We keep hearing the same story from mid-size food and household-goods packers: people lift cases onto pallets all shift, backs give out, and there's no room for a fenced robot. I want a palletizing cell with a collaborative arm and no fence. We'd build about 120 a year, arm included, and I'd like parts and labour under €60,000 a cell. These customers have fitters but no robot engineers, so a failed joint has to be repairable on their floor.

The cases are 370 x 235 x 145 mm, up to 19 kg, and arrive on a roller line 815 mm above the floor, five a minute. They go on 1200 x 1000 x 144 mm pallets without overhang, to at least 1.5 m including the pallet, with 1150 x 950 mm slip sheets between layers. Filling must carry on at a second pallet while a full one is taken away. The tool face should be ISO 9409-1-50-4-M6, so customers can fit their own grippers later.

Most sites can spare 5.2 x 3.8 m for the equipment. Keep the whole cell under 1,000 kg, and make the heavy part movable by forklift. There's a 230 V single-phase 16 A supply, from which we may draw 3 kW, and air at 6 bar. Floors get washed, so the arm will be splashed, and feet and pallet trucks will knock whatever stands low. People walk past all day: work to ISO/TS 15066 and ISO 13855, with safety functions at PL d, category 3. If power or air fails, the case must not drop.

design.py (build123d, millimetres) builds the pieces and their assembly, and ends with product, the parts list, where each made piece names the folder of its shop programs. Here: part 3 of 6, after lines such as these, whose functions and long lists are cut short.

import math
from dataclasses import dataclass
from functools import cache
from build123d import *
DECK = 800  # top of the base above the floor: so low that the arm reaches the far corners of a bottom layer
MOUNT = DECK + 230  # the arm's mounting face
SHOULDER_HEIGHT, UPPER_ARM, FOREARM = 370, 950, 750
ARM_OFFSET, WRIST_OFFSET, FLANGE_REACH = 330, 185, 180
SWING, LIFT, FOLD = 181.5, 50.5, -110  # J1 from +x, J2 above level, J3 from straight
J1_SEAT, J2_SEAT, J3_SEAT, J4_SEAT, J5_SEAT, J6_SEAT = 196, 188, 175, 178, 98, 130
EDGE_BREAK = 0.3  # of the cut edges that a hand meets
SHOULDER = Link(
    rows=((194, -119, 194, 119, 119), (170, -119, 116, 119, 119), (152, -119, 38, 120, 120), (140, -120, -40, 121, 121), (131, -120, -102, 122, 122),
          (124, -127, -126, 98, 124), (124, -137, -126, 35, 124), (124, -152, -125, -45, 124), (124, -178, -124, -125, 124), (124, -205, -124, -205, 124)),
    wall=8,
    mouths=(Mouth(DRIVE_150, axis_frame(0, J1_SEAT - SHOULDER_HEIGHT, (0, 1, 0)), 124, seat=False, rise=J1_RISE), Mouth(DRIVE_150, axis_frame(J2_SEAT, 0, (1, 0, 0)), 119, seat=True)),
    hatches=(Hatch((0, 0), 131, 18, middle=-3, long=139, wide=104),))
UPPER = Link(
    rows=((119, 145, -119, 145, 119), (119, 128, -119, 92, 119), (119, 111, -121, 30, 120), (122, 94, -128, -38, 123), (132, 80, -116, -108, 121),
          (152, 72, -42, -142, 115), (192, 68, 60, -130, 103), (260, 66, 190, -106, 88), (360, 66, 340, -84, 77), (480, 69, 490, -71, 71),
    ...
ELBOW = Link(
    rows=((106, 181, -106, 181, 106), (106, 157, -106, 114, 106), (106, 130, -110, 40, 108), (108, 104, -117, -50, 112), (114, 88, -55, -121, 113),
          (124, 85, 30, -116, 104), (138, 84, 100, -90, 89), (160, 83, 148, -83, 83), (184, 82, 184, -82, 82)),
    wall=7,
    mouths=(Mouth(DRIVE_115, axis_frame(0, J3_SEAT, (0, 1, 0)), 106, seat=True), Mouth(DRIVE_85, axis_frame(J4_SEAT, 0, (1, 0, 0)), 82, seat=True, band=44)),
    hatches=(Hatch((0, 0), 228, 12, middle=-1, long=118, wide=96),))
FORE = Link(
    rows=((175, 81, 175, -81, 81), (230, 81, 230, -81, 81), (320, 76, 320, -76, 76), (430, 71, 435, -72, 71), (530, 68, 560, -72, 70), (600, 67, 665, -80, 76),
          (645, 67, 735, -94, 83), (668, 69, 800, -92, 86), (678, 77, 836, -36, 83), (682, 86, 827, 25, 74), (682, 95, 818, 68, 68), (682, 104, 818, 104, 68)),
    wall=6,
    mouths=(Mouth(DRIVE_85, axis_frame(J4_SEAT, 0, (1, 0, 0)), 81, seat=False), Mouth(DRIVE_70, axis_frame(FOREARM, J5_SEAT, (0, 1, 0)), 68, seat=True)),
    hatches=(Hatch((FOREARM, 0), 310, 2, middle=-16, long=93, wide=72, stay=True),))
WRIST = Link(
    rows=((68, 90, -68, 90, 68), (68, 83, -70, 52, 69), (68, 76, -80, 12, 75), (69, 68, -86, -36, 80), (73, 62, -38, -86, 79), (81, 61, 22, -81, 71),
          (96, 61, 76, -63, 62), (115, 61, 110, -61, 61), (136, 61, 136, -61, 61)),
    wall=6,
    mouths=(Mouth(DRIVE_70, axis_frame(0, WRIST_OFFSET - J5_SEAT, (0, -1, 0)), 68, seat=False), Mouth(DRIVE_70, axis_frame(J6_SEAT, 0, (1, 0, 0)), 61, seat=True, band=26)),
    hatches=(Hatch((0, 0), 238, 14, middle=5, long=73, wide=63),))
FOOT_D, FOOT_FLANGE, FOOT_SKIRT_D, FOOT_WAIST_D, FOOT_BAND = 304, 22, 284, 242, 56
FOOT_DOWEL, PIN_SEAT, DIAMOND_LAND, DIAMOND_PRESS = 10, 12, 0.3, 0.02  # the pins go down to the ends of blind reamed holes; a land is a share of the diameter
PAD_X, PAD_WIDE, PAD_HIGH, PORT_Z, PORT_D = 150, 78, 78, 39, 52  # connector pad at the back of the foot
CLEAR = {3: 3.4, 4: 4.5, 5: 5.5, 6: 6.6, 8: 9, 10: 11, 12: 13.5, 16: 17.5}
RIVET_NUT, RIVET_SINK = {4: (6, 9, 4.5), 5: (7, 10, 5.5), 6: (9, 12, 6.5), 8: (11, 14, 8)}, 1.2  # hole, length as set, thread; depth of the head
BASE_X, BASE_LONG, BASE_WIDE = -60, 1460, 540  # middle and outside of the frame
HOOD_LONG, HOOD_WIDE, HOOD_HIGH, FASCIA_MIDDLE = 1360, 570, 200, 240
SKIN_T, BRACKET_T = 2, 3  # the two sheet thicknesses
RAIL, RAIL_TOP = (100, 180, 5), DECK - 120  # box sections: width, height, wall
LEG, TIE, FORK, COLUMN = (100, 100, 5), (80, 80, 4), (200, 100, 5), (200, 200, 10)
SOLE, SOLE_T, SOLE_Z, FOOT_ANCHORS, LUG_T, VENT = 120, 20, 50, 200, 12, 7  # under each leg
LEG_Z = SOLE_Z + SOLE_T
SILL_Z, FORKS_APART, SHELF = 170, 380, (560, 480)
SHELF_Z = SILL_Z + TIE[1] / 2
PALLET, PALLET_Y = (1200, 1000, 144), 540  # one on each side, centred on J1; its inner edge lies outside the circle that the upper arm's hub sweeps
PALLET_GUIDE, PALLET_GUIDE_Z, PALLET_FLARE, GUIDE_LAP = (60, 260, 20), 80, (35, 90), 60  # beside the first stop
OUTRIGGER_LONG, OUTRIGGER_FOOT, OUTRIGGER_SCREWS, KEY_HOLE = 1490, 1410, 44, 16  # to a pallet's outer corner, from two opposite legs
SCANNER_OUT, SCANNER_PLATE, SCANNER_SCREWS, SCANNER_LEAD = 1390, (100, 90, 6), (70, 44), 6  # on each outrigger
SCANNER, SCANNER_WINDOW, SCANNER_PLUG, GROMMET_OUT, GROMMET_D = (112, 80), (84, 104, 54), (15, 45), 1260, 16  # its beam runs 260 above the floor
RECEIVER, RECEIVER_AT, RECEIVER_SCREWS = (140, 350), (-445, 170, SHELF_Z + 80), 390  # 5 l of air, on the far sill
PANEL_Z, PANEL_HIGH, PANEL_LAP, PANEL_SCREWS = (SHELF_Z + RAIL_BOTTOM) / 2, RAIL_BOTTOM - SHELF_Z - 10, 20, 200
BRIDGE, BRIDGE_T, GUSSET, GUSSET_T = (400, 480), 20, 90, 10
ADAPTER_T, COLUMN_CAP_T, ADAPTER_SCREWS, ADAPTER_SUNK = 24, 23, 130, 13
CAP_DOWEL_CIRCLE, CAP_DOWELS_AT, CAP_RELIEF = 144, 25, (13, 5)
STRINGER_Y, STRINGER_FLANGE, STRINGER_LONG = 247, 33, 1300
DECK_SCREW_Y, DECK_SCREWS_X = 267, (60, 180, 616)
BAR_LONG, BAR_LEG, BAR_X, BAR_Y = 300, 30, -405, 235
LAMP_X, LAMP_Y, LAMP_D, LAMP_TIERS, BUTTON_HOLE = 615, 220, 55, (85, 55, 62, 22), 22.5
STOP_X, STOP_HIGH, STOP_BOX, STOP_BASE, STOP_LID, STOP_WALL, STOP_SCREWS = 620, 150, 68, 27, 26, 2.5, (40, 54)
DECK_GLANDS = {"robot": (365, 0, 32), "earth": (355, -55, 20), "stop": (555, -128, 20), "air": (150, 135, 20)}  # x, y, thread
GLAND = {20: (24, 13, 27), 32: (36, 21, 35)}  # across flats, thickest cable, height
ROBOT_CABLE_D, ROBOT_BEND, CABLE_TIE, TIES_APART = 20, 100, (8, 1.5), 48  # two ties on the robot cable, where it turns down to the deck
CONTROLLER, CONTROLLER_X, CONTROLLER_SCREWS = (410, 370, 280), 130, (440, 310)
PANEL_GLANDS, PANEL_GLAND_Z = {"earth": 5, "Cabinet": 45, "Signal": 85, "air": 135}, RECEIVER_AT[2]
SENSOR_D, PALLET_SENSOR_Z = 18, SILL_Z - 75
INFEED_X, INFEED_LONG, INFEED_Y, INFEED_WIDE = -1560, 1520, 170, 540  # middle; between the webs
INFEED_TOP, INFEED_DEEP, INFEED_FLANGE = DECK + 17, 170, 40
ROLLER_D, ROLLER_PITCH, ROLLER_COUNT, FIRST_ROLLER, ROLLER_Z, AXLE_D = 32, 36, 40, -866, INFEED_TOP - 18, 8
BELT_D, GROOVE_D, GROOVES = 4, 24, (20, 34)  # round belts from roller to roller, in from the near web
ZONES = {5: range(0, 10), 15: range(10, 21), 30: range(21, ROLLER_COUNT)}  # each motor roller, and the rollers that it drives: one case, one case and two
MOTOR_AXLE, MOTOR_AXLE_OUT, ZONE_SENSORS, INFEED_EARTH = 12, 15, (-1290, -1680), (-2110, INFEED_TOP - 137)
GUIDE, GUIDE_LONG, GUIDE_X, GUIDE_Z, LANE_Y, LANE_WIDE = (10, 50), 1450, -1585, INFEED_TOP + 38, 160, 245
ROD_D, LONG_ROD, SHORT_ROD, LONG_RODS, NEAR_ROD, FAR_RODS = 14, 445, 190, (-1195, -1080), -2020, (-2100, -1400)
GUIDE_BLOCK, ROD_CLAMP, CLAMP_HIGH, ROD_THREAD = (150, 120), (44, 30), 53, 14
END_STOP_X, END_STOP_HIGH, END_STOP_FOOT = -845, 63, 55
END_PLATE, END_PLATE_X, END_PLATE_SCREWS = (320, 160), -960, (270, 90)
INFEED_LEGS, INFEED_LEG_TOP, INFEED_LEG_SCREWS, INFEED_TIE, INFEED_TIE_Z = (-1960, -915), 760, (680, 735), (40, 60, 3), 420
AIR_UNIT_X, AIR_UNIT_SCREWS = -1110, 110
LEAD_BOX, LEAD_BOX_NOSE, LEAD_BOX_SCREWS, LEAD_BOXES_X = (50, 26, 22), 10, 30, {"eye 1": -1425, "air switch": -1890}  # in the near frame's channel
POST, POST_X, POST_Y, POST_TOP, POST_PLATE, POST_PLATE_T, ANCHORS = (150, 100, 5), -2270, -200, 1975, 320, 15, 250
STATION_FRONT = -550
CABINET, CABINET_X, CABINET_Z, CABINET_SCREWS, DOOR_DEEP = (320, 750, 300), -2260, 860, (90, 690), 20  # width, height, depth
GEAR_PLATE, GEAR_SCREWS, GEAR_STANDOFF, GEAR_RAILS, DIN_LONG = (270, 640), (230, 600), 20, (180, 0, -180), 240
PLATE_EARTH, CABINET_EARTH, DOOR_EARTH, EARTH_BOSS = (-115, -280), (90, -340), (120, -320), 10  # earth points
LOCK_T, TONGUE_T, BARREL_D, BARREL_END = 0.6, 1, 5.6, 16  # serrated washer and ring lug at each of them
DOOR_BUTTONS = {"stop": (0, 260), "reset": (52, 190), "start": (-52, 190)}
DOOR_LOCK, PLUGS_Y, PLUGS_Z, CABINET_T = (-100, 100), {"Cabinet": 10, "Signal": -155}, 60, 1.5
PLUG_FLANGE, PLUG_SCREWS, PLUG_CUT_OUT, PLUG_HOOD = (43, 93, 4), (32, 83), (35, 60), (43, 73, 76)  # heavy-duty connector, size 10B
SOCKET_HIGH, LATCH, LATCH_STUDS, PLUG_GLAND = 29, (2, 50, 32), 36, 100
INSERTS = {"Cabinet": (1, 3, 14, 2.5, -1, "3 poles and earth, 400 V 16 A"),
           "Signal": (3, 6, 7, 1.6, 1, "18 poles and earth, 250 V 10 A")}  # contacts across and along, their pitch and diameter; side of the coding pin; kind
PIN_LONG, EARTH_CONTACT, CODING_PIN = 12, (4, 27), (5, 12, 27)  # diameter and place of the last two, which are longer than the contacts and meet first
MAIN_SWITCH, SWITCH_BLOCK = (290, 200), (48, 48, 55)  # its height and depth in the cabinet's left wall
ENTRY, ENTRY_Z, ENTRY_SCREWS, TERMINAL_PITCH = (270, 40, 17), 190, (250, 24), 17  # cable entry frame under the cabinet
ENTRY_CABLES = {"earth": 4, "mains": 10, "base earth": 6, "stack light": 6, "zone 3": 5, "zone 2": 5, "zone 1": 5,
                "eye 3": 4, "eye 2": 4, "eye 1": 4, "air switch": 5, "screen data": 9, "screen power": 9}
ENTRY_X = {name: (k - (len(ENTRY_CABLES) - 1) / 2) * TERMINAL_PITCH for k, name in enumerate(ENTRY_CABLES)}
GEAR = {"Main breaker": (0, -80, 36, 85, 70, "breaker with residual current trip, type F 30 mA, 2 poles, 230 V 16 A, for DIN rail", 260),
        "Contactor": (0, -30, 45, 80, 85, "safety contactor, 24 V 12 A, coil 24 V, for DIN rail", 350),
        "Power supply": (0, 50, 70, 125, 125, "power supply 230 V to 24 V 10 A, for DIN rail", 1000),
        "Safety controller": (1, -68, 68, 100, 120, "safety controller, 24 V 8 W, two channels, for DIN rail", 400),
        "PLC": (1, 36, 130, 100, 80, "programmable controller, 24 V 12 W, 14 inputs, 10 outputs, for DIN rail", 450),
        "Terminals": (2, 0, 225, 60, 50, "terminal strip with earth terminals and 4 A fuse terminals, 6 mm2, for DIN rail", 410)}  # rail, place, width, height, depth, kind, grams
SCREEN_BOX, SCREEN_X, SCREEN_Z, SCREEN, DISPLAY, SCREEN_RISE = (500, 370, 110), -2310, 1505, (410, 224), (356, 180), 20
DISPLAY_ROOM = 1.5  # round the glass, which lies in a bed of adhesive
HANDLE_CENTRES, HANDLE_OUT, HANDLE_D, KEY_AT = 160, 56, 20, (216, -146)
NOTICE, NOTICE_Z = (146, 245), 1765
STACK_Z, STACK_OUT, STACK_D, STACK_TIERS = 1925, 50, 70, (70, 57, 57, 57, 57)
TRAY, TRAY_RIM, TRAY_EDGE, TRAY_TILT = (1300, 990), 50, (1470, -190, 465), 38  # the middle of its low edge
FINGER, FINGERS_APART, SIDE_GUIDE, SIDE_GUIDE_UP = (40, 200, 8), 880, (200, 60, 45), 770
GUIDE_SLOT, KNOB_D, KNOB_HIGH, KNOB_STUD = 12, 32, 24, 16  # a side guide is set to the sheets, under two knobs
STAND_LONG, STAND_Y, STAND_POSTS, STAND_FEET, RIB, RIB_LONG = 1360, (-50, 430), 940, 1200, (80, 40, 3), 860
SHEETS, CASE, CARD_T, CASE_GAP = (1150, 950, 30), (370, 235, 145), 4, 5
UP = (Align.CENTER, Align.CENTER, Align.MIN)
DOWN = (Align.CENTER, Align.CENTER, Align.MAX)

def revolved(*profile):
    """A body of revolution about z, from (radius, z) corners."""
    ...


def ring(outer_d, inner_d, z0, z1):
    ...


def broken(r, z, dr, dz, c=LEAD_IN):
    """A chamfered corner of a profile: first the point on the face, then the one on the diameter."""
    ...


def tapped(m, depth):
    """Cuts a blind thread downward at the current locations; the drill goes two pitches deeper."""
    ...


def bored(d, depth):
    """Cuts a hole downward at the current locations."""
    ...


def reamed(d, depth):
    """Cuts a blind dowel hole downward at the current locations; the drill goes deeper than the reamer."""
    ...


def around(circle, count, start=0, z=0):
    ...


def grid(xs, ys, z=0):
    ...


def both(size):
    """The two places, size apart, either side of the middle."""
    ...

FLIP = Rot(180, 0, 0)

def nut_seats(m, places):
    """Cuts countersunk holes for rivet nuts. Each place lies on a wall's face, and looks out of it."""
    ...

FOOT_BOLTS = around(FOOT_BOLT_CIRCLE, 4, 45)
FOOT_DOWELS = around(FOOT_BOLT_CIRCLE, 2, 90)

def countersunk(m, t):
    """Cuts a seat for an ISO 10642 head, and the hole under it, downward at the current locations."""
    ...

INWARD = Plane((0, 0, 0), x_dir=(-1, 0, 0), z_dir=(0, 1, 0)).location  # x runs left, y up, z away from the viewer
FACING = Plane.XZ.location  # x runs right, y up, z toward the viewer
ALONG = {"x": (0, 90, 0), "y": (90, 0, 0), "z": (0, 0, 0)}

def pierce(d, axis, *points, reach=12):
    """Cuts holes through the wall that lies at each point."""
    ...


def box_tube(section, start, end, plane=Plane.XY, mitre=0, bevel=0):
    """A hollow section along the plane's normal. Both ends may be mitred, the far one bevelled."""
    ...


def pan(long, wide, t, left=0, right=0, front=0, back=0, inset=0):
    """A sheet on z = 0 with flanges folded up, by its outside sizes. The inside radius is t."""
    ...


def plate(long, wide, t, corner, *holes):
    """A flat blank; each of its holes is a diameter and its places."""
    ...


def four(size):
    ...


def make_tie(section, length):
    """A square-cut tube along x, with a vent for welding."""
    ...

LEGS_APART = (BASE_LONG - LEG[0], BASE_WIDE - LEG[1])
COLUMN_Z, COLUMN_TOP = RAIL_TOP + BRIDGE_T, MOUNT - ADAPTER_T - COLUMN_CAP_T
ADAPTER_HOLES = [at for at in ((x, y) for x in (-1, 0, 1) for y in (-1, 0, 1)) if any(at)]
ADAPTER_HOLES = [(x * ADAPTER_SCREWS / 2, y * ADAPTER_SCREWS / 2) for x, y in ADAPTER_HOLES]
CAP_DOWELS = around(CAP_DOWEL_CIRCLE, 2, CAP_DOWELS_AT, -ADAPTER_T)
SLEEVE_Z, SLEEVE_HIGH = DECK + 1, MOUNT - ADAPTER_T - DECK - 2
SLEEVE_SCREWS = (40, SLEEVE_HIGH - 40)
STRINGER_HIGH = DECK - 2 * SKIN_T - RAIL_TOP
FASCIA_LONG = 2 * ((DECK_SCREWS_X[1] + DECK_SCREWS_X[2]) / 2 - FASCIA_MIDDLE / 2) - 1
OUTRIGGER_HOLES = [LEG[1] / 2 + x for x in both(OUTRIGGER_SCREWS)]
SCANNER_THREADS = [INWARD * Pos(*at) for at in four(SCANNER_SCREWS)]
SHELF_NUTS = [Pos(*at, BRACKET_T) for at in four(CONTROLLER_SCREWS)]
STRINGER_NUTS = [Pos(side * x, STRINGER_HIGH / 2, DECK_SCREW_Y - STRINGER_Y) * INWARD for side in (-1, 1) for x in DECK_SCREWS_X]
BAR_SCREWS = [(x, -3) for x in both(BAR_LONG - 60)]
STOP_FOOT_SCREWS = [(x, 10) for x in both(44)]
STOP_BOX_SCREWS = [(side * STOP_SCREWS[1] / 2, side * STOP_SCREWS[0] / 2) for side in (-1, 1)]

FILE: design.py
def make_pallet_guide():
    """The pallet's end slides along x = 0 until it meets the stops. y runs toward the base."""
    wide, long, t = PALLET_GUIDE
    with BuildPart() as guide:
        with BuildSketch() as outline:
            Polygon((0, 0), (-wide, 0), (-wide, -long), (-PALLET_FLARE[0], -long), (0, PALLET_FLARE[1] - long), align=None)
            fillet(outline.vertices().filter_by(lambda v: v.Y < 0), 8)
        extrude(amount=t)
    return guide.part


def make_outrigger():
    """x runs away from the base, and its +y wall lies on a leg. A key reaches the screws through the other wall; the scanner's lead runs inside."""
    with BuildPart() as outrigger:
        add(box_tube(TIE, 0, OUTRIGGER_LONG, Plane.YZ))
        pierce(CLEAR[8], "y", *[(x, TIE[0] / 2, 0) for x in OUTRIGGER_HOLES])
        pierce(KEY_HOLE, "y", *[(x, -TIE[0] / 2, 0) for x in OUTRIGGER_HOLES])
        pierce(GROMMET_D, "z", (GROMMET_OUT, 0, TIE[1] / 2))
        pierce(22, "z", (OUTRIGGER_FOOT, 0, -TIE[1] / 2))
    return outrigger.part


def make_scanner_plate():
    return plate(*SCANNER_PLATE, 3, (CLEAR[5], four(SCANNER_SCREWS)), (SCANNER_PLUG[0] + 5, [(0, 0)]))


def make_scanner():
    """Its back, with its plug, lies on y = 0. It looks along -y, and is blind only to the 85 degrees behind it."""
    wide, high = SCANNER
    with BuildPart() as scanner:
        with BuildSketch():
            with Locations((0, -wide / 2)):
                Circle(wide / 2)
            Rectangle(wide, wide / 2, align=(Align.CENTER, Align.MAX))
        extrude(amount=high / 2, both=True)
        chamfer(scanner.faces().sort_by(Axis.Z)[-1].edges(), 3)
        with Locations(INWARD):
            Cylinder(SCANNER_PLUG[0] / 2, SCANNER_PLUG[1], align=UP)
        with Locations(*SCANNER_THREADS):
            bored(5, 8)
    return scanner.part


def make_scanner_window():
    lower, upper, high = SCANNER_WINDOW
    return revolved((0, 0), (lower / 2, 0), (upper / 2, high - 6), *broken(upper / 2, high, -1, -1, 2)[::-1], (0, high))


def make_grommet():
    """z = 0 is the outer face of the wall that it grips."""
    bore, hole, wall = SCANNER_LEAD / 2, GROMMET_D / 2, TIE[2]
    return revolved((bore, 3), (hole + 3, 2), (hole + 3, 0), (hole, 0), (hole, -wall), (hole + 1.5, -wall), (hole - 1, -wall - 3), (bore, -wall - 3))


def make_cable_tie():
    wide, t = CABLE_TIE
    with BuildPart() as tie:
        add(ring(ROBOT_CABLE_D + 2 * t, ROBOT_CABLE_D, *both(wide)))
        with Locations((ROBOT_CABLE_D / 2 + t / 2, 0)):
            Box(6, 9, wide + 3, align=(Align.MIN, Align.CENTER, Align.CENTER))  # its lock
    return tie.part


def make_receiver():
    """It lies along x on its own bracket, whose underside is z = 0, and has a port in each end."""
    (d, long), y, z = RECEIVER, RECEIVER_AT[1] - LEGS_APART[1] / 2, RECEIVER_AT[2] - SHELF_Z
    with BuildPart() as receiver:
        with Locations(Pos(0, y, z) * Rot(0, 90, 0)):
            Cylinder(d / 2, long)
            fillet(receiver.edges().filter_by(GeomType.CIRCLE), 40)
            Cylinder(10, long + 24)
        add(plate(RECEIVER_SCREWS + 24, 40, BRACKET_T, 4, (CLEAR[6], [(x, 0) for x in both(RECEIVER_SCREWS)])))
        with GridLocations(long - 130, 0, 2, 1):
            Box(30, 30, z - 10, align=UP)
    return receiver.part


def make_base_tie():
    return make_tie(TIE, LEGS_APART[1] - LEG[1])


def make_fork_tube():
    with BuildPart() as tube:
        add(box_tube(FORK, *both(LEGS_APART[1] + TIE[0]), Plane.YZ))
    return tube.part


def make_shelf():
    with BuildPart() as shelf:
        add(plate(*SHELF, BRACKET_T, 5))
        nut_seats(6, SHELF_NUTS)
    return shelf.part


def make_sensor_tab():
    return plate(50, 100, BRACKET_T, 5, (SENSOR_D + 0.5, [(0, -25)]))


def make_photo_sensor():
    """Its lens looks along -z."""
    with BuildPart() as sensor:
        add(revolved((0, -9), (7, -9), (7, -10), (SENSOR_D / 2, -10), (SENSOR_D / 2, 24), (4, 28), (4, 34), (0, 34)))
        with BuildSketch():
            RegularPolygon(11, 6, major_radius=False)
        extrude(amount=5)
    return sensor.part


def make_bridge_plate():
    return plate(*BRIDGE, BRIDGE_T, 12, (120, [(0, 0)]))


def make_column():
    with BuildPart() as column:
        add(box_tube(COLUMN, 0, COLUMN_TOP - COLUMN_Z))
        pierce(5, "x", *[(x, 0, SLEEVE_Z - COLUMN_Z + z) for x in both(COLUMN[0] - COLUMN[2]) for z in SLEEVE_SCREWS])
    return column.part


def make_gusset():
    with BuildPart() as gusset:
        with BuildSketch():
            Polygon((12, 0), (GUSSET, 0), (GUSSET, 15), (15, GUSSET), (0, GUSSET), (0, 12), align=None)
        extrude(amount=GUSSET_T)
    return gusset.part


def make_column_cap():
    """Faced, tapped and reamed after welding; its upper face stays bare. The threads start below it, so that they can't pull it up."""
    with BuildPart() as cap:
        add(plate(*COLUMN[:2], COLUMN_CAP_T, 2 * COLUMN[2], (70, [(0, 0)]), (12, ADAPTER_HOLES)))
        with Locations(*[Pos(0, 0, ADAPTER_T + COLUMN_CAP_T) * at for at in CAP_DOWELS]):
            reamed(FOOT_DOWEL, PIN_SEAT)
        with Locations(*[(*at, COLUMN_CAP_T) for at in ADAPTER_HOLES]):
            bored(*CAP_RELIEF)
    return cap.part


def make_adapter_plate():
    """z = 0 is the arm's mounting face. Both faces are ground, and stay bare."""
    with BuildPart() as adapter:
        Cylinder(FOOT_D / 2, ADAPTER_T, align=DOWN)
        with Locations(*FOOT_BOLTS):
            bored(16, ADAPTER_T)
        with Locations(*FOOT_DOWELS):
            reamed(FOOT_DOWEL, PIN_SEAT)
        with Locations(*[at * FLIP for at in CAP_DOWELS]):
            bored(FOOT_DOWEL + 0.03, ADAPTER_T)
        with Locations(*ADAPTER_HOLES):
            bored(CLEAR[12], ADAPTER_T)
            bored(20, ADAPTER_SUNK)
    return adapter.part


def make_column_cover():
    """One of two that meet in the middle; z = 0 is its outer face."""
    wide = COLUMN[1] + 2 * SKIN_T + 1
    with BuildPart() as sleeve:
        add(pan(wide, SLEEVE_HIGH, SKIN_T, left=COLUMN[0] / 2 + SKIN_T - 0.5, right=COLUMN[0] / 2 + SKIN_T - 0.5))
        pierce(CLEAR[5], "z", *[(0, z - SLEEVE_HIGH / 2, 0) for z in SLEEVE_SCREWS])
    return sleeve.part


def make_stringer():
    with BuildPart() as stringer:
        add(pan(STRINGER_LONG, STRINGER_HIGH, BRACKET_T, back=STRINGER_FLANGE))
        nut_seats(5, STRINGER_NUTS)
    return stringer.part

def make_fascia(long, screws_apart):
    """Hangs under the deck's edge, and leans on the rail."""
    high = HOOD_HIGH - SKIN_T
    with BuildPart() as fascia:
        add(pan(long, high, SKIN_T, back=STRINGER_FLANGE, front=(HOOD_WIDE - BASE_WIDE) / 2 - 0.5))
        pierce(CLEAR[5], "y", *[(x, high / 2, HOOD_WIDE / 2 - DECK_SCREW_Y) for x in both(screws_apart)])
    return fascia.part


def make_long_fascia():
    return make_fascia(FASCIA_LONG, DECK_SCREWS_X[2] - DECK_SCREWS_X[1])


def make_short_fascia():
    return make_fascia(FASCIA_MIDDLE - 1, 2 * DECK_SCREWS_X[0])


BAR_PLACES = [Pos(BAR_X, 0, 0) * Rot(0, 0, turn) * Pos(0, -BAR_Y, 0) for turn in (0, 180)]


def make_deck(side):
    """Half of the deck, folded down at its end. The origin is on the J1 axis, in its upper face."""
    long, notch = HOOD_LONG / 2 - 0.5, COLUMN[0] + 2 * SKIN_T + 3
    with BuildPart() as deck:
        add(Rot(0, 0, 90 - 90 * side) * Pos(HOOD_LONG / 2 - long / 2, 0, 0) * FLIP * pan(long, HOOD_WIDE - 4 * SKIN_T, SKIN_T, right=DECK - RAIL_TOP - 2))
        with BuildSketch():
            RectangleRounded(notch, notch, 3)
        extrude(amount=-SKIN_T, mode=Mode.SUBTRACT)
        pierce(CLEAR[5], "z", *[(side * x, y) for x in DECK_SCREWS_X for y in both(2 * DECK_SCREW_Y)])
        if side < 0:
            pierce(CLEAR[5], "z", *[(bar * Pos(*at)).position for bar in BAR_PLACES for at in BAR_SCREWS])
        else:
            pierce(BUTTON_HOLE, "z", *[(LAMP_X, y) for y in both(2 * LAMP_Y)])
            pierce(CLEAR[5], "z", *[(STOP_X + x, y) for x, y in STOP_FOOT_SCREWS])
            for x, y, m in DECK_GLANDS.values():
                pierce(m + 0.4, "z", (x, y))
    return deck.part


def make_deck_bar():
    with BuildPart() as bar:
        add(pan(BAR_LONG, BAR_LEG, SKIN_T, back=BAR_LEG))
        pierce(CLEAR[5], "z", *BAR_SCREWS)
    return bar.part


def make_panel(legs_apart, vents=(), glands=()):
    """Laps the legs; its flanges reach in between them."""
    with BuildPart() as panel:
        add(pan(legs_apart + 2 * PANEL_LAP, PANEL_HIGH, SKIN_T, front=20, back=20, inset=PANEL_LAP + LEG[0] / 2 + 2))
        pierce(CLEAR[5], "z", *four((legs_apart, PANEL_SCREWS)))
        for x in glands:
            pierce(20.4, "z", (x, PANEL_GLAND_Z - PANEL_Z))
        for x in vents:
            with BuildSketch(), Locations((x, 0)), GridLocations(0, 20, 1, 8):
                SlotOverall(160, 8)
            extrude(amount=SKIN_T, mode=Mode.SUBTRACT)
    return panel.part


def make_side_panel():
    return make_panel(LEGS_APART[0], vents=both(500))


def make_end_panel():
    return make_panel(LEGS_APART[1], vents=[0])


def make_entry_panel():
    return make_panel(LEGS_APART[1], glands=PANEL_GLANDS.values())


def make_controller():
    with BuildPart() as controller:
        add(plate(CONTROLLER_SCREWS[0] + 24, CONTROLLER[1], 3, 4, (CLEAR[6], four(CONTROLLER_SCREWS))))
        with BuildSketch():
            RectangleRounded(*CONTROLLER[:2], 6)
        extrude(amount=CONTROLLER[2])
        with Locations((0, -CONTROLLER[1] / 2, CONTROLLER[2] / 2)), GridLocations(16, 0, 18, 1):
            Box(6, 6, 180, mode=Mode.SUBTRACT)  # air inlet
    return controller.part


def make_gland(m):
    flats, cable, high = GLAND[m]
    with BuildPart() as gland:
        with BuildSketch():
            RegularPolygon(flats / 2, 6, major_radius=False)
        extrude(amount=0.6 * high)
        add(revolved((0, -10), (m / 2, -10), (m / 2, 0), (flats / 2 - 0.5, 0), (flats / 2 - 0.5, 0.75 * high), (cable / 2 + 1.5, high), (0, high)))
        Cylinder(cable / 2, 3 * high, mode=Mode.SUBTRACT)
    return gland.part


def make_lamp_base(d, high):
    """Of a signal tower, with an M22 stud."""
    return revolved((5, -16), (11, -16), (11, 0), (d / 2, 0), (d / 2, high), (5, high))


def make_lamp_tier(d, high):
    return revolved((0, 0), *broken(d / 2, 0, -1, 1, 1.5), *broken(d / 2, high, -1, -1, 1.5)[::-1], (0, high))


def make_stop_bracket():
    """z = 0 stands on the deck."""
    wide, deep = STOP_BOX + 10, STOP_BOX + 12
    with BuildPart() as bracket:
        add(Pos(0, -deep / 2, STOP_HIGH / 2) * INWARD * pan(wide, STOP_HIGH, BRACKET_T, front=deep, back=deep))
        pierce(CLEAR[5], "z", *STOP_FOOT_SCREWS)
        pierce(CLEAR[4], "z", *[(*at, STOP_HIGH) for at in STOP_BOX_SCREWS])
    return bracket.part


def make_stop_box():
    with BuildPart() as box:
        add(plate(STOP_BOX, STOP_BOX, STOP_BASE, 5, (CLEAR[4], STOP_BOX_SCREWS)))
        with Locations(Pos(-STOP_BOX / 2, 0, STOP_BASE / 2) * Rot(0, -90, 0)):
            Cylinder(11, 24, align=UP)  # its cable gland
            Cylinder(4.5, 50, mode=Mode.SUBTRACT)
        with Locations((0, 0, STOP_WALL)):
            Box(STOP_BOX - 2 * STOP_WALL, STOP_BOX - 2 * STOP_WALL, STOP_BASE, align=UP, mode=Mode.SUBTRACT)
    return box.part


def make_stop_lid():
    """z = 0 is its upper face."""
    with BuildPart() as lid:
        add(Pos(0, 0, -STOP_LID) * plate(STOP_BOX, STOP_BOX, STOP_LID, 5))
        fillet(lid.faces().sort_by(Axis.Z)[-1].edges(), 2)
        with Locations((0, 0, -STOP_WALL)):
            Box(STOP_BOX - 2 * STOP_WALL, STOP_BOX - 2 * STOP_WALL, STOP_LID, align=DOWN, mode=Mode.SUBTRACT)
        add(make_button_body(29.5, 30))
    return lid.part


def make_button_body(collar=29.5, deep=50):
    """For a 22 mm hole, with its contacts in the barrel. z = 0 is the panel's front."""
    return revolved((0, -deep), (10, -deep), (10, -16), (11, -16), (11, 0), (collar / 2, 0), (collar / 2, 2), (14.7, 2), (14.7, 9), (13, 11), (9.6, 11), (9.6, -3), (0, -3))


def make_stop_head():
    with BuildPart() as head:
        add(revolved((0, 2), (9.5, 2), (9.5, 20), (20, 20), (20, 39), (0, 39)))
        fillet(head.faces().sort_by(Axis.Z)[-1].edges(), 9.5)
    return head.part


def make_button_cap():
    return revolved((0, 2), (9.5, 2), (9.5, 16), (12.5, 16), (12.5, 19), (11, 20), (0, 20))


def make_key_switch():
    with BuildPart() as switch:
        add(revolved((0, -50), (10, -50), (10, -16), (11, -16), (11, 0), (14.7, 0), (14.7, 9), (13, 11), (8, 11), (8, 16), (0, 16)))
        with Locations((0, 0, 16)):
            Box(2, 9, 12, align=DOWN, mode=Mode.SUBTRACT)
    return switch.part


# ======================================================================== the infeed
NEAR_WEB, FAR_WEB = INFEED_Y - INFEED_WIDE / 2, INFEED_Y + INFEED_WIDE / 2
FLANGE_SCREW = BRACKET_T + INFEED_FLANGE / 2  # out from the web's inner face
ROLLERS = [FIRST_ROLLER - k * ROLLER_PITCH for k in range(ROLLER_COUNT)]
BLOCK_X = sum(LONG_RODS) / 2
BLOCK_SCREWS, CLAMP_SCREWS = both(50), both(30)
END_PLATE_Z, END_STOP_SCREW = INFEED_TOP - INFEED_DEEP / 2 - 5, END_STOP_X + 33
END_PLATE_NUTS = [Pos(END_PLATE_X - INFEED_X + x, -BRACKET_T, END_PLATE_Z - INFEED_TOP + z) * FACING for x, z in four(END_PLATE_SCREWS)]
LEG_NUTS = [Pos(0, -TIE[1] / 2, z - LEG_Z) * FACING for z in INFEED_LEG_SCREWS]
LEAD_BOXES = {name: Pos(x, NEAR_WEB - FLANGE_SCREW, INFEED_TOP - INFEED_DEEP + BRACKET_T) for name, x in LEAD_BOXES_X.items()}
LEAD_BOX_THREADS = [Pos(x, 0) * FLIP for x in both(LEAD_BOX_SCREWS)]
AIR_UNIT_NUTS = [Pos(AIR_UNIT_X - sum(INFEED_LEGS) / 2 + x, -INFEED_TIE[0] / 2, 0) * FACING for x in both(AIR_UNIT_SCREWS)]


def flange_nuts(side):
    """In a frame's upper flange, for the end stop and the guides' clamps."""
    places = [END_STOP_SCREW] + [x + dx for x in (FAR_RODS if side > 0 else [NEAR_ROD]) for dx in CLAMP_SCREWS] + [BLOCK_X + dx for dx in BLOCK_SCREWS if side < 0]
    return [Pos(x - INFEED_X, side * FLANGE_SCREW) for x in places]


def make_infeed_frame(side):
    """A channel with its flanges outward. The origin is in the web's inner face, at the middle of its upper edge."""
    def at(x, z):
        return x - INFEED_X, 0, z - INFEED_TOP

    with BuildPart() as frame:
        add(Pos(0, 0, -INFEED_DEEP / 2) * (INWARD if side > 0 else FACING) * pan(INFEED_LONG, INFEED_DEEP, BRACKET_T, front=INFEED_FLANGE, back=INFEED_FLANGE))
        pierce(AXLE_D + 0.5, "y", *[at(x, ROLLER_Z) for x in ROLLERS])
        pierce(CLEAR[8], "y", *[at(x, z) for x in INFEED_LEGS for z in INFEED_LEG_SCREWS])
        nut_seats(6, flange_nuts(side))
        if side < 0:
            nut_seats(6, END_PLATE_NUTS)
            pierce(CLEAR[5], "y", at(*INFEED_EARTH))
            pierce(CLEAR[4], "z", *[(x + dx - INFEED_X, -FLANGE_SCREW, -INFEED_DEEP) for x in LEAD_BOXES_X.values() for dx in both(LEAD_BOX_SCREWS)])
        else:
            pierce(MOTOR_AXLE + 0.5, "y", *[at(ROLLERS[k], ROLLER_Z) for k in ZONES])
    return frame.part


def groove(z):
    return (ROLLER_D / 2, z - 3), (GROOVE_D / 2, z - 1.5), (GROOVE_D / 2, z + 1.5), (ROLLER_D / 2, z + 3)


def make_roller(axle=AXLE_D):
    """z = 0 is the near web. Its end caps hold the bearings."""
    r, end, near, far = ROLLER_D / 2, INFEED_WIDE - 3, AXLE_D / 2 + 1.1, axle / 2 + (1.1 if axle == AXLE_D else 3.1)
    return revolved((near, 3), (r, 3), *groove(GROOVES[0]), *groove(GROOVES[1]), (r, end), (far, end), (far, end - 14), (r - 1.5, end - 14), (r - 1.5, 44), (near, 44))


def make_roller_axle():
    """Its ends are sprung, and are pushed in to take a roller out."""
    r, end = AXLE_D / 2, INFEED_WIDE - 0.3
    return revolved((0, -8), (r, -8), (r, 0.3), (r + 1, 0.3), (r + 1, end), (r, end), (r, INFEED_WIDE + 8), (0, INFEED_WIDE + 8))


def make_motor_axle():
    """With the motor on it. A nut holds its threaded end, from which the cable comes, against the far web."""
    r, stud, end = AXLE_D / 2, MOTOR_AXLE / 2, INFEED_WIDE + MOTOR_AXLE_OUT
    return revolved((0, -8), (r, -8), (r, 0.3), (r + 1, 0.3), (r + 1, 300), (13, 300), (13, INFEED_WIDE - 20), (stud + 3, INFEED_WIDE - 20), (stud + 3, INFEED_WIDE),
                    (stud, INFEED_WIDE), (stud, end), (0, end))


def make_roller_belt():
    """Round a roller at the origin and the next on +x; so it is stretched by 9%."""
    r, centres = (GROOVE_D + BELT_D) / 2, ROLLER_PITCH
    with BuildPart() as belt:
        with BuildLine() as path:
            Line((0, r), (centres, r))
            ThreePointArc((centres, r), (centres + r, 0), (centres, -r))
            Line((centres, -r), (0, -r))
            ThreePointArc((0, -r), (-r, 0), (0, r))
        with BuildSketch(Plane.YZ), Locations((r, 0)):
            Circle(BELT_D / 2)
        sweep(path=path.line)
    return belt.part


def make_infeed_leg():
    with BuildPart() as leg:
        add(box_tube(TIE, 0, INFEED_LEG_TOP - LEG_Z))
        nut_seats(8, LEG_NUTS)
    return leg.part


def make_long_tie():
    with BuildPart() as tie:
        add(make_tie(INFEED_TIE, INFEED_LEGS[1] - INFEED_LEGS[0] - TIE[0]))
        nut_seats(5, AIR_UNIT_NUTS)
    return tie.part


def make_cross_tie():
    return make_tie(INFEED_TIE, INFEED_WIDE - 2 * TIE[1])


def make_air_unit():
    """Shut-off valve, filter, regulator, pressure switch and non-return valve on one bracket, which lies on z = 0."""
    with BuildPart() as unit:
        add(plate(AIR_UNIT_SCREWS + 20, 50, 3, 4, (CLEAR[5], [(x, 0) for x in both(AIR_UNIT_SCREWS)])))
        Box(88, 46, 56, align=UP)
        with Locations(Pos(-20, 0, 32) * Rot(90, 0, 0)):
            add(revolved((0, -72), (14, -72), (16, -44), (19, -42), (19, 84), (10, 98), (4, 98), (4, 110), (0, 110)))  # knob above, bowl below
        with Locations((24, 23, 32)):
            Box(24, 40, 30, align=(Align.CENTER, Align.MIN, Align.CENTER))  # pressure switch
        with Locations((24, 0, 56)):
            Cylinder(13, 8, align=UP)  # the shut-off valve's knob, which takes a padlock
            Box(6, 26, 18, align=UP)
        with Locations((-20, 0, 56)):
            Cylinder(20, 18, align=UP)  # gauge
    return unit.part


def make_lead_box():
    """A sensor's lead plugs into one end, and the cable to the cabinet into the other."""
    with BuildPart() as box:
        add(plate(*LEAD_BOX, 4))
        chamfer(box.faces().sort_by(Axis.Z)[-1].edges(), 2)
        with Locations((0, 0, LEAD_BOX[2] / 2)):
            Cylinder(7, LEAD_BOX[0] + 2 * LEAD_BOX_NOSE, rotation=ALONG["x"])
        with Locations(*LEAD_BOX_THREADS):
            bored(4, 9)
    return box.part


def make_guide(side):
    """z = 0 is the face along which the cases run; x runs as in the cell."""
    with BuildPart() as guide:
        Box(GUIDE_LONG, GUIDE[1], GUIDE[0], align=DOWN)
        chamfer(guide.edges().filter_by(Axis.Z, reverse=True), EDGE_BREAK)
        with Locations(*[(x - GUIDE_X, 0) for x in (FAR_RODS if side > 0 else (NEAR_ROD, *LONG_RODS))]):
            countersunk(6, GUIDE[0])
        with Locations(*[(x - GUIDE_X, 0) for x in (ZONE_SENSORS if side > 0 else [BLOCK_X])]):
            bored(SENSOR_D, GUIDE[0])
    return guide.part


def make_guide_rod(long):
    with BuildPart() as rod:
        Cylinder(ROD_D / 2, long, align=DOWN)
        tapped(6, ROD_THREAD)
    return rod.part


def make_rod_clamp(size=ROD_CLAMP, rods=(0,), bolts=CLAMP_SCREWS):
    """A screw from above locks each rod."""
    with BuildPart() as block:
        Box(*size, CLAMP_HIGH, align=UP)
        pierce(ROD_D + 0.2, "y", *[(x, 0, GUIDE_Z - INFEED_TOP) for x in rods], reach=size[1])
        with Locations(*[(x, 0, CLAMP_HIGH) for x in rods]):
            bored(6, CLAMP_HIGH - GUIDE_Z + INFEED_TOP)
        with Locations(*[(x, 0, CLAMP_HIGH) for x in bolts]):
            bored(CLEAR[6], CLAMP_HIGH)
    return block.part


def make_guide_block():
    return make_rod_clamp(GUIDE_BLOCK, [x - BLOCK_X for x in LONG_RODS], BLOCK_SCREWS)


def make_end_stop():
    with BuildPart() as stop:
        add(Pos(END_STOP_FOOT / 2, 0, 0) * pan(END_STOP_FOOT, INFEED_WIDE + 2 * INFEED_FLANGE, BRACKET_T, left=END_STOP_HIGH))
        pierce(CLEAR[6], "z", *[(END_STOP_SCREW - END_STOP_X, y) for y in both(INFEED_WIDE + 2 * FLANGE_SCREW)])
    return stop.part


def make_end_plate():
    return plate(*END_PLATE, BRACKET_T, 5, (CLEAR[6], four(END_PLATE_SCREWS)))


def make_spacer():
    return ring(12, 6.4, 0, INFEED_FLANGE)


# ======================================================================== the operator station
POST_FRONT = POST_Y - POST[1] / 2
NOTICE_SCREWS = four((110, NOTICE[1] - 30))
STACK_SCREWS = [(x, STACK_Z + 30) for x in both(50)]
CABINET_OPEN = CABINET[2] - DOOR_DEEP
SCREEN_SCREWS = [(x, y + SCREEN_RISE) for x, y in four((SCREEN[0] - 10, 120))]
BACK_SCREWS = [(x, side * SCREEN_BOX[1] / 2, 14 - SCREEN_BOX[2]) for side in (-1, 1) for x in both(SCREEN_BOX[0] - 100)]
HANDLE_SCREWS = [(SCREEN_BOX[0] / 2, y, -35) for y in both(HANDLE_CENTRES)]
SCREEN_GLANDS = [(x, -SCREEN_BOX[1] / 2, -55) for x in (20, 60)]
DIN_SCREWS = [(x, y) for y in GEAR_RAILS for x in both(DIN_LONG - 20)]
POST_NUTS = [Pos(CABINET_X - POST_X + x, -POST[1] / 2, CABINET_Z + z) * FACING for x, z in four(CABINET_SCREWS)]
GEAR_NUTS = [Pos(*at, BRACKET_T) for at in DIN_SCREWS]
BACK_HIGH = SCREEN_BOX[1] - 2 * SKIN_T - 0.5
BACK_NUTS = [Pos(x, math.copysign(BACK_HIGH / 2, y), z) * (INWARD if y > 0 else FACING) for x, y, z in BACK_SCREWS]


def make_post():
    with BuildPart() as post:
        add(box_tube(POST, POST_PLATE_T, POST_TOP - BRACKET_T))
        nut_seats(8, POST_NUTS)
        pierce(5, "y", *[(x, -POST[1] / 2, z) for x, z in STACK_SCREWS + [(x, NOTICE_Z + z) for x, z in NOTICE_SCREWS]])
    return post.part


def make_post_plate():
    return plate(POST_PLATE, POST_PLATE, POST_PLATE_T, 15, (16, four((ANCHORS, ANCHORS)) + [(0, 0)]))


def make_post_cap():
    return plate(*POST[:2], BRACKET_T, 2 * POST[2])


def make_screen_arm():
    return make_tie(TIE, POST_FRONT - STATION_FRONT - SCREEN_BOX[2])


def make_notice_plate():
    return plate(*NOTICE, SKIN_T, 4, (CLEAR[5], NOTICE_SCREWS))


def make_stack_bracket():
    """The origin is under the lamp, on the face that carries it."""
    deep = STACK_OUT + STACK_D / 2 + 5
    with BuildPart() as bracket:
        add(Pos(0, STACK_OUT - deep / 2, -BRACKET_T) * pan(STACK_D + 10, deep, BRACKET_T, back=POST_TOP - STACK_Z))
        pierce(BUTTON_HOLE, "z", (0, 0))
        pierce(CLEAR[5], "y", *[(x, STACK_OUT, z - STACK_Z) for x, z in STACK_SCREWS])
    return bracket.part


def make_lock_washer():
    """DIN 6798 A, pressed flat. Its teeth bite through the paint."""
    with BuildPart() as washer:
        add(ring(10, 5.3, 0, LOCK_T))
        with PolarLocations(5, 12):
            Box(2.4, 0.4, LOCK_T, align=UP, mode=Mode.SUBTRACT)
    return washer.part


def make_earth_lug():
    """DIN 46234, M5. The wire is crimped in from +x."""
    with BuildPart() as lug:
        add(ring(10, 5.3, 0, TONGUE_T))
        with Locations((7, 0)):
            Box(7, 4, TONGUE_T, align=UP)
        with Locations(Pos(BARREL_END, 0, BARREL_D / 2) * Rot(0, 90, 0)):
            Cylinder(BARREL_D / 2, 7, align=DOWN)
    return lug.part


CABINET_BOSS = Pos(*CABINET_EARTH, CABINET_T + EARTH_BOSS)
DOOR_BOSS = Pos(*DOOR_EARTH, -SKIN_T - EARTH_BOSS) * FLIP * Rot(0, 0, -90)


def earth_boss(at):
    """The enclosure's own, welded in."""
    with Locations(at):
        Cylinder(6, EARTH_BOSS, align=DOWN)
        bored(5, 8)


def make_cabinet():
    """z = 0 is its back. The entry frame closes the slot in its floor."""
    w, h, _ = CABINET
    with BuildPart() as cabinet:
        add(plate(w, h, CABINET_OPEN, 3))
        with Locations((0, 0, CABINET_T)):
            Box(w - 2 * CABINET_T, h - 2 * CABINET_T, CABINET_OPEN - 2 * CABINET_T, align=UP, mode=Mode.SUBTRACT)
            Box(w - 30, h - 30, CABINET_OPEN, align=UP, mode=Mode.SUBTRACT)
        with Locations(*grid(*map(both, GEAR_SCREWS), GEAR_STANDOFF)):
            Cylinder(7, GEAR_STANDOFF, align=DOWN)
            bored(6, 14)
        earth_boss(CABINET_BOSS)
        pierce(CLEAR[8], "z", *four(CABINET_SCREWS))
        with Locations((0, -h / 2, ENTRY_Z)):
            Box(len(ENTRY_CABLES) * TERMINAL_PITCH, 10, 16, mode=Mode.SUBTRACT)
        pierce(CLEAR[5], "y", *[(x, -h / 2, ENTRY_Z + z) for x, z in four(ENTRY_SCREWS)])
        for y in PLUGS_Y.values():
            with Locations((w / 2, y, PLUGS_Z)):
                Box(10, *PLUG_CUT_OUT[::-1], mode=Mode.SUBTRACT)
            pierce(CLEAR[4], "x", *[(w / 2, y + dy, PLUGS_Z + dz) for dz, dy in four(PLUG_SCREWS)])
        pierce(BUTTON_HOLE, "x", (-w / 2, *MAIN_SWITCH))
    return cabinet.part


def make_entry_frame():
    """Its split grommets seal and grip each cable. z = 0 lies under the cabinet."""
    with BuildPart() as frame:
        add(plate(*ENTRY, 4, *[(d, [(ENTRY_X[name], 0)]) for name, d in ENTRY_CABLES.items()]))
        with Locations(*[Pos(*at) * FLIP for at in four(ENTRY_SCREWS)]):
            bored(5, 12)
    return frame.part


def make_cabinet_door():
    """z = 0 is its front. It has two hinges at the right and a quarter-turn lock."""
    w, h, _ = CABINET
    with BuildPart() as door:
        add(Pos(0, 0, -DOOR_DEEP) * plate(w - 6, h - 6, DOOR_DEEP, 3))
        fillet(door.faces().sort_by(Axis.Z)[-1].edges(), 2)
        with Locations((0, 0, -SKIN_T)):
            Box(w - 10, h - 10, DOOR_DEEP, align=DOWN, mode=Mode.SUBTRACT)
        with Locations(*[(w / 2 - 1, y, 5 - DOOR_DEEP) for y in both(h - 200)]):
            Cylinder(4, 60, rotation=ALONG["y"])
        earth_boss(DOOR_BOSS)
        pierce(BUTTON_HOLE, "z", *DOOR_BUTTONS.values(), DOOR_LOCK)
    return door.part


def make_door_lock():
    with BuildPart() as lock:
        add(revolved((0, -24), (11, -24), (11, 0), (14, 0), (13, 4), (8, 4), (8, -6), (2.5, -6), (2.5, 2), (0, 2)))
    return lock.part


def pins(name, play=0, mode=Mode.ADD):
    """A plug's contacts and its coding pin, or the holes for them. In the other connector's socket the coding pin finds no hole."""
    across, along, pitch, d, side, _ = INSERTS[name]
    with Locations((0, 0, SOCKET_HIGH)):
        with GridLocations(pitch, pitch, across, along):
            Cylinder((d + play) / 2, PIN_LONG + play, align=DOWN, mode=mode)
        for thick, at in ((EARTH_CONTACT[0], (0, EARTH_CONTACT[1])), (CODING_PIN[0], (side * CODING_PIN[1], -CODING_PIN[2]))):
            with Locations(at):
                Cylinder((thick + play) / 2, 1.5 * PIN_LONG + play, align=DOWN, mode=mode)


def latch_studs(play=0, mode=Mode.ADD):
    with Locations((0, 0, SOCKET_HIGH + 7)), GridLocations(0, LATCH_STUDS, 1, 2):
        Cylinder((5 + play) / 2, PLUG_HOOD[0] + 2 * LATCH[0] + 3, rotation=ALONG["x"], mode=mode)


def make_cabinet_socket(name):
    """Bulkhead housing with its female insert and two latches; z = 0 lies on the cabinet's side."""
    with BuildPart() as socket:
        add(plate(*PLUG_HOOD[:2], SOCKET_HIGH, 8))
        add(plate(*PLUG_FLANGE, 4, (CLEAR[4], four(PLUG_SCREWS))))
        Box(*[size - 2 for size in PLUG_CUT_OUT], 12, align=DOWN)
        with Locations((0, 0, SOCKET_HIGH)), GridLocations(PLUG_HOOD[0] + LATCH[0], 0, 2, 1):
            Box(*LATCH)
        latch_studs(0.1, Mode.SUBTRACT)
        pins(name, 0.1, Mode.SUBTRACT)
    return socket.part


def make_cabinet_plug(name):
    """Hood with its male insert and its gland, as it sits on the socket."""
    with BuildPart() as plug:
        add(Pos(0, 0, SOCKET_HIGH) * plate(*PLUG_HOOD[:2], PLUG_HOOD[2] - SOCKET_HIGH, 8))
        chamfer(plug.faces().sort_by(Axis.Z)[-1].edges(), 6)
        with Locations((0, 0, PLUG_HOOD[2])):
            Cylinder(13, PLUG_GLAND - PLUG_HOOD[2], align=UP)
        latch_studs()
        pins(name)
    return plug.part


def make_main_switch():
    """Its handle takes three padlocks. z = 0 lies on the cabinet's wall."""
    with BuildPart() as switch:
        add(plate(65, 65, 5, 4))
        Cylinder(27, 16, align=UP)
        Box(12, 54, 34, align=UP)
        Cylinder(11, 16, align=DOWN)
    return switch.part


def make_switch_block():
    """The main switch's contacts. Its front is the nut on the handle's bush."""
    with BuildPart() as block:
        add(plate(*SWITCH_BLOCK, 3))
        Cylinder(11, 16, align=UP, mode=Mode.SUBTRACT)
    return block.part


def make_gear_plate():
    with BuildPart() as sheet:
        add(plate(*GEAR_PLATE, BRACKET_T, 5, (CLEAR[6], four(GEAR_SCREWS)), (CLEAR[5], [PLATE_EARTH])))
        nut_seats(5, GEAR_NUTS)
    return sheet.part


def make_din_rail():
    """EN 60715, 35 x 7.5."""
    with BuildPart() as rail:
        with BuildSketch(Plane.YZ):
            Polygon((0, 0), (13.5, 0), (13.5, 6.5), (17.5, 6.5), (17.5, 7.5), (12.5, 7.5), (12.5, 1), (0, 1), align=None)
            mirror(about=Plane.YZ)
        extrude(amount=DIN_LONG / 2, both=True)
        pierce(CLEAR[5], "z", *[(x, 0) for x in both(DIN_LONG - 20)])
    return rail.part


def make_gear(name):
    """A unit that clips on the rail, with a row of terminals above and below. z = 0 is the gear plate."""
    _, _, wide, high, deep = GEAR[name][:5]
    with BuildPart() as unit:
        with BuildSketch(Plane.YZ):
            latch = (16, 7.5), (16, 24), (17.5, 24), (17.5, 6.5), (17, 6.5), (17, 6), (18, 4), (19, 4), (19, 24), (20.5, 24), (20.5, 4)
            Polygon((0, 7.5), *latch, (high / 2, 4), (high / 2, deep - 18), (high / 2 - 18, deep - 18), (high / 2 - 18, deep), (0, deep), align=None)
            mirror(about=Plane.YZ)
        extrude(amount=wide / 2, both=True)
        with Locations((0, 0, deep - 18)), GridLocations(TERMINAL_PITCH, high - 18, wide // TERMINAL_PITCH, 2):
            bored(6, 6)
    return unit.part


def make_screen_housing():
    """z = 0 is its front."""
    w, h, deep = SCREEN_BOX
    with BuildPart() as housing:
        add(FLIP * pan(w, h, SKIN_T, deep, deep, deep, deep))
        with BuildSketch(), Locations((0, SCREEN_RISE)):
            RectangleRounded(SCREEN[0] - 24, SCREEN[1] - 24, 2)
        extrude(amount=-SKIN_T, mode=Mode.SUBTRACT)
        pierce(CLEAR[4], "z", *SCREEN_SCREWS)
        pierce(BUTTON_HOLE, "z", KEY_AT)
        pierce(CLEAR[4], "y", *BACK_SCREWS)
        pierce(20.4, "y", *SCREEN_GLANDS)
        pierce(CLEAR[8], "x", *HANDLE_SCREWS)
    return housing.part


def make_screen_back():
    w, _, deep = SCREEN_BOX
    with BuildPart() as back:
        add(Pos(0, 0, -deep) * pan(w - 2 * SKIN_T - 1, BACK_HIGH, BRACKET_T, front=26, back=26))
        nut_seats(4, BACK_NUTS)
    return back.part


def make_touch_panel():
    with BuildPart() as panel:
        add(plate(*SCREEN, 7, 4))
        Box(SCREEN[0] - 27, SCREEN[1] - 27, 45, align=DOWN)
        with Locations((0, 0, 7)):
            Box(*[size + 2 * DISPLAY_ROOM for size in DISPLAY], 1, align=DOWN, mode=Mode.SUBTRACT)
        with Locations(*[Pos(x, y - SCREEN_RISE) * FLIP for x, y in SCREEN_SCREWS]):
            bored(4, 5.5)
    return panel.part


def make_display():
    with BuildPart() as display:
        Box(*DISPLAY, 1, align=UP)
    return display.part


def make_handle():
    """It stands on z = 0, with its feet along y."""
    half = HANDLE_CENTRES / 2
    with BuildPart() as handle:
        with BuildLine() as path:
            FilletPolyline((0, -half, 0), (0, -half, HANDLE_OUT), (0, half, HANDLE_OUT), (0, half, 0), radius=30)
        with BuildSketch(), Locations((0, -half)):
            Circle(HANDLE_D / 2)
        sweep(path=path.line)
        with Locations(*[Pos(0, y) * FLIP for y in (-half, half)]):
            bored(8, 16)
    return handle.part


# ======================================================================== the sheet magazine (z = 0 is the tray's face, y runs up it)
FINGER_SCREWS = [(x, -TRAY_RIM / 2 - 5) for x in both(20)]
GUIDE_SCREWS = [(x, -5) for x in both(SIDE_GUIDE[0] - 60)]
SIDE_GUIDES = [Pos(side * (SHEETS[0] / 2 + 2 + SIDE_GUIDE[2] / 2), SIDE_GUIDE_UP, 0) * Rot(0, 0, 90 * side) for side in (-1, 1)]
FINGER_NUTS = [Pos(x + dx, 0, z) * FACING for x in both(FINGERS_APART) for dx, z in FINGER_SCREWS]
GUIDE_NUTS = [guide * Pos(*at) for guide in SIDE_GUIDES for at in GUIDE_SCREWS]


def make_tray():
    with BuildPart() as tray:
        add(Pos(0, TRAY[1] / 2, 0) * FLIP * pan(*TRAY, BRACKET_T, TRAY_RIM, TRAY_RIM, TRAY_RIM, TRAY_RIM))
        nut_seats(6, FINGER_NUTS + GUIDE_NUTS)
    return tray.part


def make_finger():
    middle = FINGER[1] / 2 - TRAY_RIM
    return plate(*FINGER, 8, (CLEAR[6], [(x, z - middle) for x, z in FINGER_SCREWS]))


def make_side_guide():
    with BuildPart() as guide:
        add(pan(SIDE_GUIDE[0], SIDE_GUIDE[2], BRACKET_T, back=SIDE_GUIDE[1]))
        with BuildSketch(), Locations(*GUIDE_SCREWS):
            SlotCenterToCenter(GUIDE_SLOT, CLEAR[6], rotation=90)
        extrude(amount=BRACKET_T, mode=Mode.SUBTRACT)
    return guide.part


def make_guide_knob():
    """z = 0 is the face that clamps."""
    with BuildPart() as knob:
        add(revolved((0, -KNOB_STUD), *broken(3, -KNOB_STUD, -1, 1), (3, 0), (7, 0), (7, KNOB_HIGH / 2), (KNOB_D / 2, KNOB_HIGH / 2 + 2),
                     *broken(KNOB_D / 2, KNOB_HIGH, -1, -1, 2)[::-1], (0, KNOB_HIGH)))
        with Locations(*around(KNOB_D + 4, 6, z=KNOB_HIGH)):
            bored(10, KNOB_HIGH)
    return knob.part


def make_tray_rib():
    with BuildPart() as rib:
        add(box_tube(RIB, *both(RIB_LONG), Plane.YZ))
    return rib.part


def post_high(y):
    """From the beam to the rib, on the post's axis."""
    tilt = math.radians(TRAY_TILT)
    return TRAY_EDGE[2] + (y - TRAY_EDGE[1]) * math.tan(tilt) - (BRACKET_T + RIB[1]) / math.cos(tilt) - LEG_Z - LEG[1]


def make_stand_post(y):
    with BuildPart() as post:
        add(box_tube(TIE, 0, post_high(y), bevel=TRAY_TILT))
        pierce(VENT, "y", (0, TIE[1] / 2, 30))
    return post.part


def make_stand_beam():
    with BuildPart() as beam:
        add(box_tube(LEG, *both(STAND_LONG), Plane.YZ))
        pierce(22, "z", *[(x, 0, -LEG[1] / 2) for x in both(STAND_FEET)])
    return beam.part


def make_stand_tie():
    return make_tie(TIE, STAND_Y[1] - STAND_Y[0] - LEG[0])


def make_tube_plug(section):
    w, h, wall = section
    with BuildPart() as plug:
        add(plate(w, h, 5, 2 * wall))
        with BuildSketch():
            RectangleRounded(w - 2 * wall, h - 2 * wall, wall)
            RectangleRounded(w - 3 * wall, h - 3 * wall, wall / 2, mode=Mode.SUBTRACT)
        extrude(amount=-20)
    return plug.part


# ======================================================================== what the cell works on
def make_sheet_stack():
    with BuildPart() as stack:
        Box(*SHEETS, align=UP)
    return stack.part


def make_case():
    # Shut but for the slit between its flaps. Its 19 kg of goods aren't drawn: they are the payload
    with BuildPart() as case:
        Box(*CASE, align=UP)
        with Locations((0, 0, CARD_T)):
            Box(*[size - 2 * CARD_T for size in CASE], align=UP, mode=Mode.SUBTRACT)
            Box(CASE[0] - 2 * CARD_T, 1, CASE[2], align=UP, mode=Mode.SUBTRACT)
    return case.part

def make_pallet():
    long, wide, high = PALLET
    with BuildPart() as pallet:
        with GridLocations(0, (wide - 100) / 2, 1, 3):
            Box(long, 100, 22, align=UP)
        with GridLocations((long - 145) / 2, (wide - 100) / 2, 3, 3):
            Box(145, 100, high - 44, align=UP)
        with Locations((0, 0, high - 44)), GridLocations((long - 145) / 2, 0, 3, 1):
            Box(145, wide, 22, align=UP)
        with Locations((0, 0, high - 22)), GridLocations(0, (wide - 120) / 6, 1, 7):
            Box(long, 120, 22, align=UP)
    return pallet.part


# ======================================================================== layout: where each copy stands, on which body, and when it goes in
PLACES, BODIES, JOINS, JOINTS, COUPLES, DRIVES = {}, {"frame": []}, [], [], [], []
WORLD = Location()


def point(frame, *local):
    return (frame * Pos(*local)).position


def way(frame, local=(0, 0, 1)):
    return point(frame, *local) - frame.position


def fit(piece, body, *places):
    """Gives a piece more copies on a body, and returns their names."""
    have = PLACES.setdefault(piece, [])
    names = [f"{piece}-{len(have) + k + 1}" for k in range(len(places))]
    have += places
    BODIES.setdefault(body, []).extend(names)
    return names


def by_way_of(step, frame, *moves):
    """The same step along several straight moves, from its place outward."""
    return {"put": step["put"], "path": [way(frame, move) for move in moves]}


def put(names, frame=None, travel=0, local=(0, 0, 1)):
    """A step of the order: the copies come along an axis of the frame."""
    return {"put": names, "from": way(frame, local), "travel": travel} if frame else {"put": names}


def group(name, steps, frame, travel, local=(0, 0, 1)):
    """What is built aside, and then goes in as one."""
    return [{"group": name, "steps": steps}, put([f"@{name}"], frame, travel, local)]


def join(kind, names, *others):
    JOINS.extend([name, other, kind] for name in names for other in others)
    return names


def screws(m, length, body, frame, places, kind="Screw"):
    # Every screw goes in with threadlocker, which also seals the threads into the vacuum chamber; it isn't drawn
    return put(fit(f"{kind} M{m}x{length}", body, *[frame * at for at in places]), frame * places[0], length + 2)


def nuts(m, body, frame, places):
    return put(fit(f"Nut M{m}", body, *[frame * at for at in places]), frame * places[0], 2 * m + 4)


def rivet_nuts(m, host, seats):
    """Set in a copy after it is coated. The seats are given in its piece, and all look one way."""
    piece, _, copy = host.rpartition("-")
    places = [PLACES[piece][int(copy) - 1] * seat for seat in seats]
    return put(join("crimp", fit(f"Rivet nut M{m}", "frame", *places), host), places[0], RIVET_NUT[m][1] + 2)


def dowels(d, length, body, frame, places, host):
    """Pressed half way into the host; the places lie on its face and look out of it."""
    names = fit(f"Dowel {d}x{length}", body, *[frame * at * Pos(0, 0, -length / 2) for at in places])
    return put(join("press", names, *host), frame * places[0], length)


def locating_pins(frame, places, host):
    """A round dowel, and across from it a diamond pin: together they can't jam."""
    pin = join("press", fit("Diamond pin", "frame", frame * places[1] * Pos(0, 0, -PIN_SEAT)), *host)
    return [dowels(FOOT_DOWEL, 2 * PIN_SEAT, "frame", frame, places[:1], host), put(pin, frame, 2 * PIN_SEAT)]


def earth_point(at, length, wall=0, body="frame"):
    """A ring lug on a serrated washer, under a screw that holds nothing else. Behind a thin wall it has a nut."""
    steps = [put(fit("Lock washer", body, at), at, 10), put(fit("Earth lug", body, at * Pos(0, 0, LOCK_T)), at, 10),
             screws(5, length, body, at, [Pos(0, 0, LOCK_T + TONGUE_T)], "Button screw")]
    return steps + ([nuts(5, body, at, [Pos(0, 0, -wall) * FLIP])] if wall else [])


def hinge(name, on, moves, frame, **more):
    JOINTS.append({"name": name, "type": "hinge", "on": on, "moves": moves, "at": frame.position, "axis": way(frame), **more})


# ======================================================================== layout: the arm
FOOT_AT = Pos(0, 0, MOUNT)
BEND_AT = FOOT_AT * Pos(DECK_GLANDS["robot"][0] - ROBOT_BEND, 0, PORT_Z - ROBOT_BEND)  # the middle of the robot cable's bend
TIES = [BEND_AT * Rot(0, -math.degrees(TIES_APART / 2 / ROBOT_BEND), 0) * Pos(ROBOT_BEND, 0, 0), BEND_AT * Pos(ROBOT_BEND, 0, -TIES_APART / 2)]
SWUNG = FOOT_AT * Pos(0, 0, SHOULDER_HEIGHT) * Rot(0, 0, SWING)
LIFTED = SWUNG * Rot(0, -LIFT, 0)
FOLDED = LIFTED * Pos(UPPER_ARM, 0, 0) * Rot(0, -FOLD, 0)
LEVELLED = FOLDED * Pos(FOREARM, 0, 0) * Rot(0, LIFT + FOLD, 0)
SHOULDER_AT = SWUNG * Plane((0, 0, 0), (0, -1, 0), (-1, 0, 0)).location
CROWN_AT = SHOULDER_AT * SHOULDER.hatches[0].plane.location
UPPER_AT = LIFTED * Pos(0, -ARM_OFFSET, 0)
ELBOW_AT = FORE_AT = FOLDED * FLIP
WRIST_AT = LEVELLED * Pos(0, -WRIST_OFFSET, 0) * Rot(0, 90, 0)
TOOL_AT = Plane(point(WRIST_AT, J6_SEAT, 0, 0), x_dir=(0, 1, 0), z_dir=(0, 0, -1)).location
LINKS = {"shoulder": (SHOULDER, SHOULDER_AT), "upper arm": (UPPER, UPPER_AT), "elbow": (ELBOW, ELBOW_AT), "forearm": (FORE, FORE_AT), "wrist": (WRIST, WRIST_AT)}
LUG_TURN = {"shoulder": -35, "upper arm": -35, "elbow": -35, "forearm": -145, "wrist": -145}  # each barrel points into its opening
LINK_EARTHS = {body: frame * link.hatches[0].plane.location * link.hatches[0].earth_screw * Rot(0, 0, LUG_TURN[body]) for body, (link, frame) in LINKS.items()}
